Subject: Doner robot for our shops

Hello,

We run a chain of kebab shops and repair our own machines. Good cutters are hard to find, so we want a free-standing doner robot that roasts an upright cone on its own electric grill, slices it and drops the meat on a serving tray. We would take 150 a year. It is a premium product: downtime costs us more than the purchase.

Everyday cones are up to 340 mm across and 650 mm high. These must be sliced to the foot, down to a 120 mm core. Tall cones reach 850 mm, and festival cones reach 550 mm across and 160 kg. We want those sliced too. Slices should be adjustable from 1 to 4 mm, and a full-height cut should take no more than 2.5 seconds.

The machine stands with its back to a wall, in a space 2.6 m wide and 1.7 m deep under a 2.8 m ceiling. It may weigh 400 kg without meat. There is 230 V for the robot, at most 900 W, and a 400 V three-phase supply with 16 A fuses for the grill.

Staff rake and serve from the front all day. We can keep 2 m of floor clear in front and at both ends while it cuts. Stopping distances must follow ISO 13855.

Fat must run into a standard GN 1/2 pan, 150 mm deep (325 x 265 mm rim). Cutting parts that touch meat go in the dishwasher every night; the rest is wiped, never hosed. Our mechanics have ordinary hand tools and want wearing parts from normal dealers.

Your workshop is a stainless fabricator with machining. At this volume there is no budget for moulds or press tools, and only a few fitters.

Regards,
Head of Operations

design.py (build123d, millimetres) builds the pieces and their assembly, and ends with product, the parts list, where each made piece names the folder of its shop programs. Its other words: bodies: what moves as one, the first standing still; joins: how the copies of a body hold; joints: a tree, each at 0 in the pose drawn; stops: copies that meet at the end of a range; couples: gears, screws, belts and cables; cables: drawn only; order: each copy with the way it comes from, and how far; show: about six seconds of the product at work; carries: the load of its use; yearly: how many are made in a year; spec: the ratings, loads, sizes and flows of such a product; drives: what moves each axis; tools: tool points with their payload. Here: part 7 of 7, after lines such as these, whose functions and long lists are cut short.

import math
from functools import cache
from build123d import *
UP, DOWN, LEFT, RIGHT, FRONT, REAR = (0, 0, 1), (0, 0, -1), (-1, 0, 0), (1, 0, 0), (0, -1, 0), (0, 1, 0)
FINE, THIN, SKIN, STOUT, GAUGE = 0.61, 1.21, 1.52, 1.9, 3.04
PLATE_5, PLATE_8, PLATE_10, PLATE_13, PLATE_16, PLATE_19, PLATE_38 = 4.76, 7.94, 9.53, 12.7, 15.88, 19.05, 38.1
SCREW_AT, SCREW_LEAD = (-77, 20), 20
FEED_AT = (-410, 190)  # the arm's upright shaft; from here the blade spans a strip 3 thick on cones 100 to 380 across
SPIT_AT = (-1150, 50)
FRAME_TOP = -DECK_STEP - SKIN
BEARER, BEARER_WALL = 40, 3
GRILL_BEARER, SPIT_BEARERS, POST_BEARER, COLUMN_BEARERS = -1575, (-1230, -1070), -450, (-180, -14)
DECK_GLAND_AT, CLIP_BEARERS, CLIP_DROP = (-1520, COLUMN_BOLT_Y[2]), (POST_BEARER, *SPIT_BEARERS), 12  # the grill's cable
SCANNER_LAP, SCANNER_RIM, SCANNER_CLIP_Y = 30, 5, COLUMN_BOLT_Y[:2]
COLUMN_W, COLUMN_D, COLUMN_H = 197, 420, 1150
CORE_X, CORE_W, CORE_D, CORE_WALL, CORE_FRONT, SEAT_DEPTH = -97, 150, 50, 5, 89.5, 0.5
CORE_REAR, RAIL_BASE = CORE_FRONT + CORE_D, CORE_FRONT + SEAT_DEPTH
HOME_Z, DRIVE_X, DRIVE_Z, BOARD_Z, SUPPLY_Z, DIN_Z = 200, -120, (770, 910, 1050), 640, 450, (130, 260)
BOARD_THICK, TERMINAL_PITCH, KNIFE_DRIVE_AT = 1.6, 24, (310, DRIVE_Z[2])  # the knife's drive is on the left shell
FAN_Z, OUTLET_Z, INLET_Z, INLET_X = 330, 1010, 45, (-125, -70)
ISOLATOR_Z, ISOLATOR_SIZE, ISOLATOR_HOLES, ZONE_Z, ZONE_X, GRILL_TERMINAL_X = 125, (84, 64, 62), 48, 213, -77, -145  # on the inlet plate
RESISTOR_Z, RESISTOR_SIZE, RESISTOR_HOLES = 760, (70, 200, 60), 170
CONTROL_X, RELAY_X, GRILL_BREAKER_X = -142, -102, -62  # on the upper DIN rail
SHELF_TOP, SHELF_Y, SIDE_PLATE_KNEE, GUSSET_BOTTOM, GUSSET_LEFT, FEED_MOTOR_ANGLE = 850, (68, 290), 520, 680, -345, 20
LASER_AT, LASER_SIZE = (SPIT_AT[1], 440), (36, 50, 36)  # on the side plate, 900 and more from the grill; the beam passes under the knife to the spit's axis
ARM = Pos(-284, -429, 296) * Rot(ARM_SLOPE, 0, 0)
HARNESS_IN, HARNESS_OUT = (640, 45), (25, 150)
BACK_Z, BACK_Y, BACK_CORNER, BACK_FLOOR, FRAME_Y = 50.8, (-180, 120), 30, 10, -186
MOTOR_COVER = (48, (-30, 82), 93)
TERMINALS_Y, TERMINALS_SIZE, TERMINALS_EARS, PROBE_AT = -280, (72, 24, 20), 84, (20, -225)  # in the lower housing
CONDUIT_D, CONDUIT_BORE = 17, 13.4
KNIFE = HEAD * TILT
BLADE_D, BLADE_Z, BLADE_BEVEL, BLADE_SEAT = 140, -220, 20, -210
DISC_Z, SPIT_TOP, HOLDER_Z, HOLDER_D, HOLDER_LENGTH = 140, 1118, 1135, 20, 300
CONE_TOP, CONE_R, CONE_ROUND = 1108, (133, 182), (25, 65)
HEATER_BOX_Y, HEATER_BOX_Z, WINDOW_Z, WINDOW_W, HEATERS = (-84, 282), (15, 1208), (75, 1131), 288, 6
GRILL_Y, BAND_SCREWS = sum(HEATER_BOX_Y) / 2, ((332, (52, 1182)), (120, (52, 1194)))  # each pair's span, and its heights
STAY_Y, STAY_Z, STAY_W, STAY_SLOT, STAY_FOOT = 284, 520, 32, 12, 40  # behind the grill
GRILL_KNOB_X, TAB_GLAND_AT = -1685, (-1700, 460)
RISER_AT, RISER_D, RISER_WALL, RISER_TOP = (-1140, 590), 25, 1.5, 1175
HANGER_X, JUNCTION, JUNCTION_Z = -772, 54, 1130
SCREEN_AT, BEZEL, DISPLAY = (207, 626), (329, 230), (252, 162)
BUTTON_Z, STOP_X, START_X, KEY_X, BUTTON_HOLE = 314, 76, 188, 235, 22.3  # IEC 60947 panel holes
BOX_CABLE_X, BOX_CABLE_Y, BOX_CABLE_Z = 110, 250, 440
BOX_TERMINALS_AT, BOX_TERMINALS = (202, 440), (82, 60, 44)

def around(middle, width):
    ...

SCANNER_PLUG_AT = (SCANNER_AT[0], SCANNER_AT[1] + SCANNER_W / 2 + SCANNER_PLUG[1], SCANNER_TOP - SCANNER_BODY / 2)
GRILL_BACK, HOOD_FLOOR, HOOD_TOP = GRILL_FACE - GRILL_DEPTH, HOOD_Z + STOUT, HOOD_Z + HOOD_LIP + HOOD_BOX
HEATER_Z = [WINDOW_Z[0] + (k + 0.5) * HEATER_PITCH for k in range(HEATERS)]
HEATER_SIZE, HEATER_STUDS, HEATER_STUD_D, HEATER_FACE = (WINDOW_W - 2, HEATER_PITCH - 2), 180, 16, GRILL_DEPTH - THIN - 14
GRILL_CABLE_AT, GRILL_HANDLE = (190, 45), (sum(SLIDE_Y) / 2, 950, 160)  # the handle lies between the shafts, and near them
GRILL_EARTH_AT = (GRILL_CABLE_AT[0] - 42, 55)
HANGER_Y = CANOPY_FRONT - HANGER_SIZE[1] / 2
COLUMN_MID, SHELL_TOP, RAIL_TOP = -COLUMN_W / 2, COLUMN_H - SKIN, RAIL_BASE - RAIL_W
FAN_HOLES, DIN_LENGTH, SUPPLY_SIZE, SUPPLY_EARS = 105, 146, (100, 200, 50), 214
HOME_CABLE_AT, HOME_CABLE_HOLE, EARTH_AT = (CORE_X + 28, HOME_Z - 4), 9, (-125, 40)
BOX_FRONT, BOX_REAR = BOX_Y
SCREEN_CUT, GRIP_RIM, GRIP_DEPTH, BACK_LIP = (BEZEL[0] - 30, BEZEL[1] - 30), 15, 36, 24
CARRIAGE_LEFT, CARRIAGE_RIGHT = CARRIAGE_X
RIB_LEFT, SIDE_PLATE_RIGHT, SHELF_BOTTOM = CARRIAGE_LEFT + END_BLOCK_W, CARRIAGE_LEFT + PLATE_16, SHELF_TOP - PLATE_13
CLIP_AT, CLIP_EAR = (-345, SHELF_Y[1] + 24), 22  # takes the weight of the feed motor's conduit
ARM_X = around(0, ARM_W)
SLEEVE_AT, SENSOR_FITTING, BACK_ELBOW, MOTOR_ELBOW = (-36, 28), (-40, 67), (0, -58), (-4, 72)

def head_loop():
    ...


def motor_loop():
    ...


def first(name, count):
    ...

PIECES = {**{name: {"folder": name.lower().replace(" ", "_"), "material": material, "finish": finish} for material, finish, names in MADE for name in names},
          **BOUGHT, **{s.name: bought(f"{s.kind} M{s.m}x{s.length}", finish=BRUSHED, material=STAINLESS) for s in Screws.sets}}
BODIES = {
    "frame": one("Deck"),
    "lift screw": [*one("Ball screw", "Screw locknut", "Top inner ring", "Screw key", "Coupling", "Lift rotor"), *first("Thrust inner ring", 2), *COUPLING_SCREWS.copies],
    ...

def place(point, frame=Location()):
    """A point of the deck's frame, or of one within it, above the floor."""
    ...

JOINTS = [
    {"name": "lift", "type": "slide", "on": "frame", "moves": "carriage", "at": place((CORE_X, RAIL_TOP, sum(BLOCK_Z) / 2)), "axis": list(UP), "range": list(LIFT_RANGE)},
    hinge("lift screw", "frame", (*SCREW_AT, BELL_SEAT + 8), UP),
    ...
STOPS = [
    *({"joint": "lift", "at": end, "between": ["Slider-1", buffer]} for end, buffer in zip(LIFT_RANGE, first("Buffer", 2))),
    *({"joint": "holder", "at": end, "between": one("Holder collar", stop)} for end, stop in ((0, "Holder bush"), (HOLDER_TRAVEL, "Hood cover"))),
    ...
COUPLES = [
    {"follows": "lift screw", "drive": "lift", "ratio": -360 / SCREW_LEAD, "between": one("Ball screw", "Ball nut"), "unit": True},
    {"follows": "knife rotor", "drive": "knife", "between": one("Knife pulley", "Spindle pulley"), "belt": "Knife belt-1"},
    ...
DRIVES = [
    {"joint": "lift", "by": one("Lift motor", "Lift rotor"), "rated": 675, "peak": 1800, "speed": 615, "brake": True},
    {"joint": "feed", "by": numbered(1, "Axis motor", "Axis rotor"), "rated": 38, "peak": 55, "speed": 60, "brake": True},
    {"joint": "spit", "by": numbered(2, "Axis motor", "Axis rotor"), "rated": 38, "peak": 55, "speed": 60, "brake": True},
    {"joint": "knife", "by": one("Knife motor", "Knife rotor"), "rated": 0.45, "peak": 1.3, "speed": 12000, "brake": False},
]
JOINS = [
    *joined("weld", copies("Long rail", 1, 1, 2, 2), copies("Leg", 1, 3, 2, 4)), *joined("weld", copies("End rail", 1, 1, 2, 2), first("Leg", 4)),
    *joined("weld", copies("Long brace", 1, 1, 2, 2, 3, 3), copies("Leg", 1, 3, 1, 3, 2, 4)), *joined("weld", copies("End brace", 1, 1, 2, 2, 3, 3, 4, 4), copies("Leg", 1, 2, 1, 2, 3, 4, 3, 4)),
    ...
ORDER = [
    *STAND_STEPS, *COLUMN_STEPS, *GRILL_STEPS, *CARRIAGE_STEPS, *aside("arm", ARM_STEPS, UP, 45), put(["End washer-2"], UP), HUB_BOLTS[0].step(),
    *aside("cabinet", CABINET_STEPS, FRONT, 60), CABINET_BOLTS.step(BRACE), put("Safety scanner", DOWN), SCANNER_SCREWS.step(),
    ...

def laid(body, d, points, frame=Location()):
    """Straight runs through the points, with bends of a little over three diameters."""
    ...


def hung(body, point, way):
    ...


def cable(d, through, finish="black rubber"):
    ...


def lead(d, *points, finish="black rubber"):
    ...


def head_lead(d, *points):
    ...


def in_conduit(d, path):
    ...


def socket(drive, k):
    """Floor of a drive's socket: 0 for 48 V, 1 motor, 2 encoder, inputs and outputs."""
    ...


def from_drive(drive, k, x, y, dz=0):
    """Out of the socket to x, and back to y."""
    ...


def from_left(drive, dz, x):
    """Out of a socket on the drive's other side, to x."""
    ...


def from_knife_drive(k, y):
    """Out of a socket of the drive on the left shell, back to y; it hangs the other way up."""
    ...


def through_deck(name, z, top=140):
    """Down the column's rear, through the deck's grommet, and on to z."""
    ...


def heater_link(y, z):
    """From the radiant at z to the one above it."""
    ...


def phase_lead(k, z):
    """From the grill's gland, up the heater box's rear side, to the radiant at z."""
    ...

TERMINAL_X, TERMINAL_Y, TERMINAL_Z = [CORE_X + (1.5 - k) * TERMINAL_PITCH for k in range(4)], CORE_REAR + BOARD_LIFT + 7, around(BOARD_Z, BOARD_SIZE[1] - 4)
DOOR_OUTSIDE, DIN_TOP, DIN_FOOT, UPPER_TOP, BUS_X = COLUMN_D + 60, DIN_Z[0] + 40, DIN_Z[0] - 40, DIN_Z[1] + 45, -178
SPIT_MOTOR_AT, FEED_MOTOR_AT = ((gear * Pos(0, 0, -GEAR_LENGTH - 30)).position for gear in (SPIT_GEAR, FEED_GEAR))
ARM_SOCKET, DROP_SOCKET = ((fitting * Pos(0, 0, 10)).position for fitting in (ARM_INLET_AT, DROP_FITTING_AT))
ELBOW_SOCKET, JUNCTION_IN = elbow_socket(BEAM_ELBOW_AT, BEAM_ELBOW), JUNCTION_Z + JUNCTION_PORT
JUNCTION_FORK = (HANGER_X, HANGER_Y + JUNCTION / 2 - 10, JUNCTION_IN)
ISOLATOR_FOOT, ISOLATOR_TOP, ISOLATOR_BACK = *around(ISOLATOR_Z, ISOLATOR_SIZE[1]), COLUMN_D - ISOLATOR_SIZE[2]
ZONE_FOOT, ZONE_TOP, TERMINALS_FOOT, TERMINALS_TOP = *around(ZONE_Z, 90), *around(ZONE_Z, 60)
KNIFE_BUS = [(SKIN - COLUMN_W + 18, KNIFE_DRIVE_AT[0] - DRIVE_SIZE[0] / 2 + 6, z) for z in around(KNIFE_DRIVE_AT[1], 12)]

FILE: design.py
HARNESS_FORK, CLIP_Z, TAB_MOUTH = (-40, 335, 930), FRAME_TOP - BEARER - CLIP_DROP, STAY_Y - 26
BOX_LEAD_Y, (BOX_TERMINALS_FOOT, BOX_TERMINALS_TOP) = BOX_REAR - 18, around(BOX_TERMINALS_AT[1], BOX_TERMINALS[1])
LINK_X, SCANNER_DROP_Y = GRILL_BACK + 55, SCANNER_PLUG_AT[1] + 30
EARTH, NEUTRAL, HEATPROOF = "#9ab820 plastic", "#3a78c8 plastic", "white ceramic"  # the heaters' links are beaded

# Rails: both supplies pass the lockable main switch.
#   Mains 230 V 6 A: breaker, then the control supply and, through contactor 1, the 48 V supply.
#   48 V 16.7 A: distribution board, with a fuse for each drive: lift (15 A, on a 24 A terminal), spit (4 A), feed (4 A) and knife (7.5 A).
#   24 V 4 A: touch panel, safety relay, safety scanner, contactor coils, the drives' logic, brakes, sensors and fan. From the relay, one control lead takes it with safe torque off and CAN to drives 1, 3 and 4, and another to drive 2.
#   400 V 3 x 16 A: grill breaker, contactor 2, zone relay, grill terminals, six radiants of 1600 W, each with thermostat and cut-out. Each phase feeds a zone of two: low, middle, top.
#   Neutral: from the main switch to the grill terminals, and on in the grill's five-core silicone cable: in clips under the bearers, by glands through deck and clamp tab, and in a free loop to the grill.
#   In the heater box the neutral is linked from radiant to radiant; each phase rises beside them to the lower radiant of its zone, and is linked to the upper.
#   Earth: from both inlets to the core's stud, from there to the grill terminals, and by the grill's cable to a stud in the heater box.
# All four drives lie in the column's filtered air; the head holds only the motor, its terminals and a Pt1000.
# Drive 1: lift motor and brake (8 mm), its encoder (6 mm), reference switch, and the resistor that burns the 290 J of each downward stroke and what all four drives give back in a stop.
# Drive 2: spit motor, brake and encoder in one cable. Its outputs switch the three zones, whose heat is set on the screen.
# Drive 3: feed motor, brake and encoder, and the laser sensor. Drive 4: knife motor with its Hall sensors, and the Pt1000, at whose 90 C the head parks to cool.
#   Their four tails make one harness up the riser; it divides in the junction into two hanging conduits, to the carriage and to the arm.
#   Plugs: the three large poles take the motor's phases. Signal poles to the carriage: brake 2, encoder 4, laser sensor 3; to the head: Hall sensors 5, Pt1000 2.
# Safety relay, hard-wired past the PLC. Inputs, by the box terminals: the stop button's two contacts, the start button as reset, the selector's two contacts;
#   by a 6 mm cable that also takes 24 V to it, the safety scanner's two outputs; also the contactors' mirror contacts. None is bridged. Outputs: torque of lift, feed and knife; torque of the spit; contactor 1; contactor 2.
#   Stop: contactor 2 drops at once, and the drives brake; 0.3 s later their torque goes, the three brakes close and contactor 1 drops, until the reset.
#   Selector at roast, for raking and serving: lift, feed and knife brake and lose their torque in the same way, while the spit turns and the grill heats.
#   At cut, after the reset, all run once the scanner's field has been clear for 3 s. At off, for washing and for changing spit or blade, all four outputs are open.
# The scanner's field reaches 2000 beyond all that arm and blade sweep, in front and to both sides, and runs on under the machine; the table stands with its back to a wall.
#   A leg in the field, a dirty window or a broken lead stops lift, feed and knife as at roast; the knife's drive brakes the blade to rest in 0.15 s. The tray is served while they stand.
#   The PLC times each run-down of the blade by the Hall sensors, and refuses to cut after one of more than 0.25 s.
CABLES = [
    *(lead(d, (x, DOOR_OUTSIDE, INLET_Z), (x, 375, INLET_Z), (x, 375, ISOLATOR_FOOT)) for d, x in zip((9, 11), INLET_X)),
    lead(9, (-132, ISOLATOR_BACK, 110), (-132, 330, 110), (-150, 260, 50), (-150, 172, 50), (-150, 172, DIN_FOOT - 2.5)),
    lead(11, (-66, ISOLATOR_BACK, ISOLATOR_Z), (-66, 335, ISOLATOR_Z), (-45, 250, 200), (-45, 250, 345), (-45, 175, 345), (-45, 175, DIN_Z[1] + 42.5)),
    lead(9, (-48, 180, DIN_FOOT), (-48, 180, 48), (-42, 370, 48), (-42, 370, ZONE_FOOT)),
    lead(7, (-95, 378, ZONE_TOP), (-95, 378, ZONE_TOP + 26), (GRILL_TERMINAL_X, 378, ZONE_TOP + 26), (GRILL_TERMINAL_X, 378, TERMINALS_TOP)),
    lead(3, (GRILL_TERMINAL_X + 10, 385, ISOLATOR_TOP), (GRILL_TERMINAL_X + 10, 385, TERMINALS_FOOT), finish=NEUTRAL),
    lead(3, (EARTH_AT[0] - 6, CORE_REAR + 1, EARTH_AT[1]), (EARTH_AT[0] - 6, 158, EARTH_AT[1]), (-162, 200, 30), (GRILL_TERMINAL_X - 11, 385, 30), (GRILL_TERMINAL_X - 11, 385, TERMINALS_FOOT), finish=EARTH),
    lead(3, (RELAY_X + 6, 200, DIN_Z[1] - 45), (RELAY_X + 6, 200, DIN_TOP + 22), (-62, 200, DIN_TOP + 22), (-62, 200, DIN_TOP)),
    lead(4, *from_drive(1, 2, -28, 365, 5), (-28, 365, ZONE_TOP + 60), (-45, 365, ZONE_TOP + 25), (-45, 365, ZONE_TOP)),
    lead(9, (-50, 175, DIN_Z[1] - 42.5), (-50, 175, DIN_TOP)),
    *(lead(3, (x, COLUMN_D - 7, INLET_Z - 4), (x, 390, INLET_Z - 4), (EARTH_AT[0] - 8, 350, 30), (EARTH_AT[0] - 8, 200, 30), (EARTH_AT[0], 170, EARTH_AT[1] + dz), (EARTH_AT[0], CORE_REAR + 1, EARTH_AT[1] + dz), finish=EARTH)
      for x, dz in zip(INLET_X, (-6, 6))),
    lead(5, (-145, 175, DIN_TOP + 2.5), (-145, 175, DIN_TOP + 22), (-108, 175, DIN_TOP + 22), (-108, 175, DIN_TOP)),
    lead(5, (-158, 160, DIN_TOP + 2.5), (-158, 160, DIN_Z[1] - 45)),
    lead(6, (-118, 175, DIN_FOOT), (-118, 175, 62), (-118, 248, 62), (-118, 248, SUPPLY_Z - 85), (-118, CORE_REAR + SUPPLY_SIZE[2], SUPPLY_Z - 85)),
    lead(8, (CORE_X, TERMINAL_Y, SUPPLY_Z + SUPPLY_SIZE[1] / 2), (CORE_X, TERMINAL_Y, TERMINAL_Z[0])),
    *(lead(5, (TERMINAL_X[k], TERMINAL_Y, TERMINAL_Z[1]), (TERMINAL_X[k], TERMINAL_Y, 702), (TERMINAL_X[k], y, 702), (TERMINAL_X[k], y, 760), (-66, y, 830), *from_drive(k, 0, -66, y)[::-1])
      for k, y in ((1, 192), (2, 204))),
    lead(5, (TERMINAL_X[3], TERMINAL_Y, TERMINAL_Z[1]), (TERMINAL_X[3], TERMINAL_Y, 702), (TERMINAL_X[3], 230, 702), (TERMINAL_X[3], 230, 880), (TERMINAL_X[3], 395, 960),
         (TERMINAL_X[3], 395, KNIFE_DRIVE_AT[1] + 32), *from_knife_drive(0, 395)[::-1]),
    lead(5, (TERMINAL_X[0], CORE_REAR + 18, TERMINAL_Z[1]), *from_drive(0, 0, TERMINAL_X[0], 0)[1::-1]),
    lead(3, (-125, 165, UPPER_TOP), (-125, 165, UPPER_TOP + 14), (RELAY_X, 165, UPPER_TOP + 14), (RELAY_X, 165, UPPER_TOP)),
    lead(4, (RELAY_X - 6, 198, UPPER_TOP), (RELAY_X - 6, 198, UPPER_TOP + 14), (BUS_X, 198, UPPER_TOP + 14), (BUS_X, 198, DRIVE_Z[0] - 6), *from_left(0, -6, BUS_X)[::-1]),
    lead(4, *from_left(0, 6, BUS_X - 10), *from_left(2, -6, BUS_X - 10)[::-1]),
    lead(4, *from_left(2, 6, KNIFE_BUS[1][0]), KNIFE_BUS[1]),
    lead(4, (RELAY_X - 6, 208, UPPER_TOP), (RELAY_X - 6, 208, UPPER_TOP + 14), (BUS_X, 208, UPPER_TOP + 14), (BUS_X, 208, DRIVE_Z[1] - 6), *from_left(1, -6, BUS_X)[::-1]),
    lead(4, *from_left(1, 6, BUS_X), (BUS_X, 225, DRIVE_Z[1] + 6), (KNIFE_BUS[0][0], 225, KNIFE_BUS[0][2]), KNIFE_BUS[0]),
    lead(4, *from_left(0, -32, BUS_X + 8), (BUS_X + 8, 250, DRIVE_Z[0] - 32), (BUS_X + 8, 250, 520), (COLUMN_MID, COLUMN_D - 30, 520), (COLUMN_MID, COLUMN_D - 30, RESISTOR_Z - RESISTOR_SIZE[1] / 2)),
    lead(3, (RELAY_X, 188, DIN_Z[1] - 45), (RELAY_X, 188, DIN_TOP + 26), (-92, 188, DIN_TOP + 16), (-92, 188, DIN_TOP)),
    lead(3, (-150, COLUMN_D - 25, FAN_Z - 42), (-150, 300, FAN_Z - 42), (-150, 250, FAN_Z), (-150, 165, FAN_Z), (-150, 165, UPPER_TOP)),
    lead(8, (RELAY_X, 220, UPPER_TOP), (RELAY_X, 220, 340), (RELAY_X, BOX_CABLE_Y, 395), (RELAY_X, BOX_CABLE_Y, BOX_CABLE_Z), (BOX_CABLE_X, BOX_CABLE_Y, BOX_CABLE_Z), (BOX_CABLE_X, 98, BOX_CABLE_Z),
         (BOX_CABLE_X, 98, 500), (180, BOX_LEAD_Y, 500), (180, BOX_LEAD_Y, BOX_TERMINALS_TOP)),
    lead(5, (230, 106, BOX_TERMINALS_TOP - 5.5), (230, 106, SCREEN_AT[1] - SCREEN_CUT[1] / 2 + 0.5)),
    lead(4, (STOP_X, BOX_FRONT + 26, BUTTON_Z + 9.5), (STOP_X, BOX_FRONT + 26, 370), (170, BOX_LEAD_Y, 370), (170, BOX_LEAD_Y, BOX_TERMINALS_FOOT)),
    *(lead(4, (x, BOX_FRONT + 26, BUTTON_Z + 9.5), (x, BOX_FRONT + 26, BOX_TERMINALS_FOOT + 5.5)) for x in (START_X, KEY_X)),
    lead(4, (CORE_X + 13, 72, HOME_CABLE_AT[1]), (HOME_CABLE_AT[0], 72, HOME_CABLE_AT[1]), (HOME_CABLE_AT[0], 156, HOME_CABLE_AT[1]), (-26, 156, HOME_CABLE_AT[1]),
         (-26, 156, socket(0, 2)[2] + 7), (socket(0, 2)[0], 156, socket(0, 2)[2] + 7)),
    lead(8, *from_drive(0, 1, -45, 272), (-45, 272, 620), (-64, 272, 520), *through_deck("lift", -160), (-82, SCREW_AT[1] + 40, -160)),
    lead(6, *from_drive(0, 2, -45, 290), (-45, 290, 620), (-60, 290, 520), *through_deck("encoder", -238), (-77, SCREW_AT[1] + 33, -238)),
    lead(8, *from_drive(1, 1, -45, 310), (-45, 310, 720), (-100, 280, 580), *through_deck("spit", -66), (SPIT_AT[0] + 150, 272, -66), (SPIT_AT[0] + 150, SPIT_MOTOR_AT.Y, SPIT_MOTOR_AT.Z),
         SPIT_MOTOR_AT + Vector(20, 0, 0)),
    lead(6, (RELAY_X + 6, 220, DIN_Z[1] - 45), (RELAY_X + 6, 220, DIN_TOP + 22), *through_deck("scanner", -120, DIN_TOP + 22), (POST_BEARER, SCANNER_CLIP_Y[1] + 40, -120),
         (POST_BEARER, SCANNER_CLIP_Y[1] + 40, CLIP_Z), (POST_BEARER, SCANNER_DROP_Y, CLIP_Z), (POST_BEARER, SCANNER_DROP_Y, SCANNER_PLUG_AT[2]), SCANNER_PLUG_AT),
    lead(6, *from_drive(2, 1, -40, 331), (-40, 331, HARNESS_FORK[2])), lead(4, *from_drive(2, 2, -40, 337), (-40, 337, HARNESS_FORK[2])),
    *(lead(d, *from_knife_drive(k, 372), (x, 372, KNIFE_DRIVE_AT[1] - (k - 1) * 32), (x, 372, 985), (x, 339, 960), (x, 339, HARNESS_FORK[2])) for d, k, x in ((5, 1, -37), (4, 2, -43))),
    lead(10, HARNESS_FORK, (-40, 335, 760), (-97, 325, 600), *through_deck("harness", -70), (-97, RISER_AT[1], -70), (*RISER_AT, -70), (*RISER_AT, 1235), (RISER_AT[0], 450, 1235),
         (HANGER_X, 450, 1235), (HANGER_X, 450, JUNCTION_IN), JUNCTION_FORK),
    lead(4, JUNCTION_FORK, (HANGER_X, HANGER_Y, JUNCTION_IN), DROP_SOCKET),
    lead(4, JUNCTION_FORK, (HANGER_X, HANGER_Y, JUNCTION_IN), (HANGER_X + JUNCTION / 2 + 10, HANGER_Y, JUNCTION_IN)),

    cable(CONDUIT_D - 0.2, [*hung("frame", DROP_SOCKET, DOWN), *hung("frame", DROP_SOCKET + Vector(0, 0, -60), DOWN), *hung("carriage", (-640, 130, 640), (1, -1, 0)),
                            *hung("arm", ARM_SOCKET + Vector(-50, 0, 0), RIGHT), *hung("arm", ARM_SOCKET, RIGHT)]),
    cable(CONDUIT_D - 0.2, [*hung("frame", ELBOW_SOCKET, DOWN), *hung("frame", ELBOW_SOCKET + Vector(0, 0, -40), DOWN), *hung("carriage", (-630, CLIP_AT[1] + 20, 680), RIGHT),
                            *hung("carriage", (-500, CLIP_AT[1] + 20, 775), (2, 0, 1)), *hung("carriage", (-400, CLIP_AT[1] + 8, 765), RIGHT),
                            *laid("carriage", CONDUIT_D, [(*CLIP_AT, SHELF_BOTTOM - 20), (*CLIP_AT, FEED_MOTOR_AT.Z), FEED_MOTOR_AT + Vector(-6.8, 18.8, 0)])]),
    cable(4, laid("carriage", 4, [(CARRIAGE_LEFT - 6, LASER_AT[0], LASER_AT[1] + 32), (CARRIAGE_LEFT - 6, LASER_AT[0], SIDE_PLATE_KNEE + 20), (CARRIAGE_LEFT - 6, CLIP_AT[1] - 10, GUSSET_BOTTOM - 10),
                                  (CARRIAGE_LEFT - 6, CLIP_AT[1] - 10, 770), (CLIP_AT[0] + 10, CLIP_AT[1], 770), (CLIP_AT[0] + 10, CLIP_AT[1], 810), (CLIP_AT[0] + 4, CLIP_AT[1], 830)])),
    cable(7, laid("arm", 7, [(ARM_X[0] - 9, *HARNESS_IN), (0, *HARNESS_IN), (*HARNESS_OUT, HARNESS_IN[1]), (*HARNESS_OUT, -4)], ARM)),
    in_conduit(7, head_loop()), in_conduit(5, motor_loop()),
    head_lead(5, (*BACK_ELBOW, BACK_Z + 4), (*BACK_ELBOW, 20), (SLEEVE_AT[0], -150, 20), (SLEEVE_AT[0], -165, SLEEVE_AT[1]), (SLEEVE_AT[0], -204, SLEEVE_AT[1]), (-22, -240, 18),
              (-22, TERMINALS_Y + TERMINALS_SIZE[1] / 2, 18)),
    head_lead(5, (-22, TERMINALS_Y - TERMINALS_SIZE[1] / 2, 18), (-22, TERMINALS_Y - 40, 18), (-22, TERMINALS_Y - 40, SENSOR_FITTING[1]), (SENSOR_FITTING[0], -220, SENSOR_FITTING[1]),
              (SENSOR_FITTING[0], FRAME_Y + 9, SENSOR_FITTING[1])),
    head_lead(3, (PROBE_AT[0], PROBE_AT[1] - 20, PLATE_8 + 2.5), (PROBE_AT[0], TERMINALS_Y + TERMINALS_SIZE[1] / 2, PLATE_8 + 2.5)),
    head_lead(5, (-MOTOR_COVER[0] - 4, *MOTOR_ELBOW), (-30, *MOTOR_ELBOW), (-18.3, 10, MOTOR_ELBOW[1])),
    cable(11, [*laid("frame", 11, [(GRILL_TERMINAL_X, COLUMN_D - 70, ZONE_Z), (GRILL_TERMINAL_X, 312, ZONE_Z), *through_deck("grill", -90, 110), (-260, DECK_GLAND_AT[1], -90), (-380, DECK_GLAND_AT[1], CLIP_Z),
                                   (*DECK_GLAND_AT, CLIP_Z), (*DECK_GLAND_AT, 120), (TAB_GLAND_AT[0], 345, 340), (TAB_GLAND_AT[0], 345, TAB_GLAND_AT[1]), (TAB_GLAND_AT[0], TAB_MOUTH, TAB_GLAND_AT[1])]),
               *hung("grill", (GRILL_BACK - 190, GRILL_CABLE_AT[0], 230), DOWN), *laid("grill", 11, [(GRILL_BACK - 40, *GRILL_CABLE_AT), (GRILL_BACK + 9, *GRILL_CABLE_AT)])]),
    cable(4, laid("grill", 4, [(GRILL_BACK + 9, *GRILL_CABLE_AT), (LINK_X, *GRILL_CABLE_AT), (LINK_X, GRILL_CABLE_AT[0] - 6, HEATER_Z[0] - HEATER_SIZE[1] / 2 + 7)]), HEATPROOF),
    cable(3, laid("grill", 3, [(GRILL_BACK + 9, GRILL_CABLE_AT[0] - 4, GRILL_CABLE_AT[1] + 2), (GRILL_BACK + 22, GRILL_CABLE_AT[0] - 4, GRILL_CABLE_AT[1] + 2),
                               (GRILL_BACK + 22, GRILL_EARTH_AT[0] + 6, GRILL_EARTH_AT[1]), (GRILL_BACK + THIN + 1, GRILL_EARTH_AT[0] + 6, GRILL_EARTH_AT[1])]), EARTH),
    *(heater_link(GRILL_Y, z) for z in HEATER_Z[:-1]),
    *(phase_lead(k, z) for k, z in enumerate(HEATER_Z[::2])), *(heater_link(GRILL_CABLE_AT[0], z) for z in HEATER_Z[::2]),
]


def swing_to_cone(lift):
    """The feed's angle at which the cutting edge, at this lift, lies on the cone's skin."""
    edge, reach = (KNIFE * Pos(0, -BLADE_D / 2, BLADE_Z)).position, Vector(*FEED_AT) - Vector(*SPIT_AT)
    low, high = DISC_Z + PLATE_5 + CONE_ROUND[0], CONE_TOP - CONE_ROUND[1]
    radius = CONE_R[0] + (CONE_R[1] - CONE_R[0]) * (edge.Z + lift - low) / (high - low)
    return round(math.degrees(math.atan2(reach.Y, reach.X) - math.acos((FEED_AT[0] - edge.X + radius + SKIM) / reach.length)), 2)


CUT_FROM, CUT_TO, SKIM, BACK_OFF, INDEX = 660, -120, 0.2, 6, -20  # the spit turns what the laser has read toward the knife
SHOW = [
    {"move": {"lift": CUT_FROM, "feed": swing_to_cone(CUT_FROM) + BACK_OFF, "knife": -1080}, "seconds": 1.7},
    {"move": {"feed": swing_to_cone(CUT_FROM), "knife": -1800}, "seconds": 0.3},
    {"move": {"lift": CUT_TO, "feed": swing_to_cone(CUT_TO), "knife": -5400}, "seconds": 2},
    {"move": {"feed": swing_to_cone(CUT_FROM) + BACK_OFF, "knife": -6120}, "seconds": 0.3},
    {"move": {"lift": CUT_FROM, "spit": INDEX, "knife": -8280}, "seconds": 2},
    {"move": {"feed": swing_to_cone(CUT_FROM), "knife": -9000}, "seconds": 0.3},
    {"move": {"lift": CUT_TO, "feed": swing_to_cone(CUT_TO), "knife": -12600}, "seconds": 2},
    {"move": {"lift": 0, "feed": 0, "spit": 2 * INDEX, "knife": -13680}, "seconds": 1.3},
]

product = {
    "name": "Doner slicing robot",
    "yearly": 150,
    "pieces": PIECES,
    "bodies": BODIES,
    "joins": JOINS,
    "joints": JOINTS,
    "stops": STOPS,
    "couples": COUPLES,
    "drives": DRIVES,
    "tools": [{"on": "Blade-1", "at": place((0, 0, BLADE_Z), KNIFE), "payload_kg": 3}],
    "cables": CABLES,
    "order": ORDER,
    "show": SHOW,
    "carries": [{"on": ["Spit disc-1"], "newtons": 1600}],
    # Volts and watts are the robot's; the grill takes 9600 W more from its own 400 V feed.
    "spec": {"grams": 304000, "volts": 230, "watts": 900, "hot": {heater: 600 for heater in first("Heater", HEATERS)}},
}
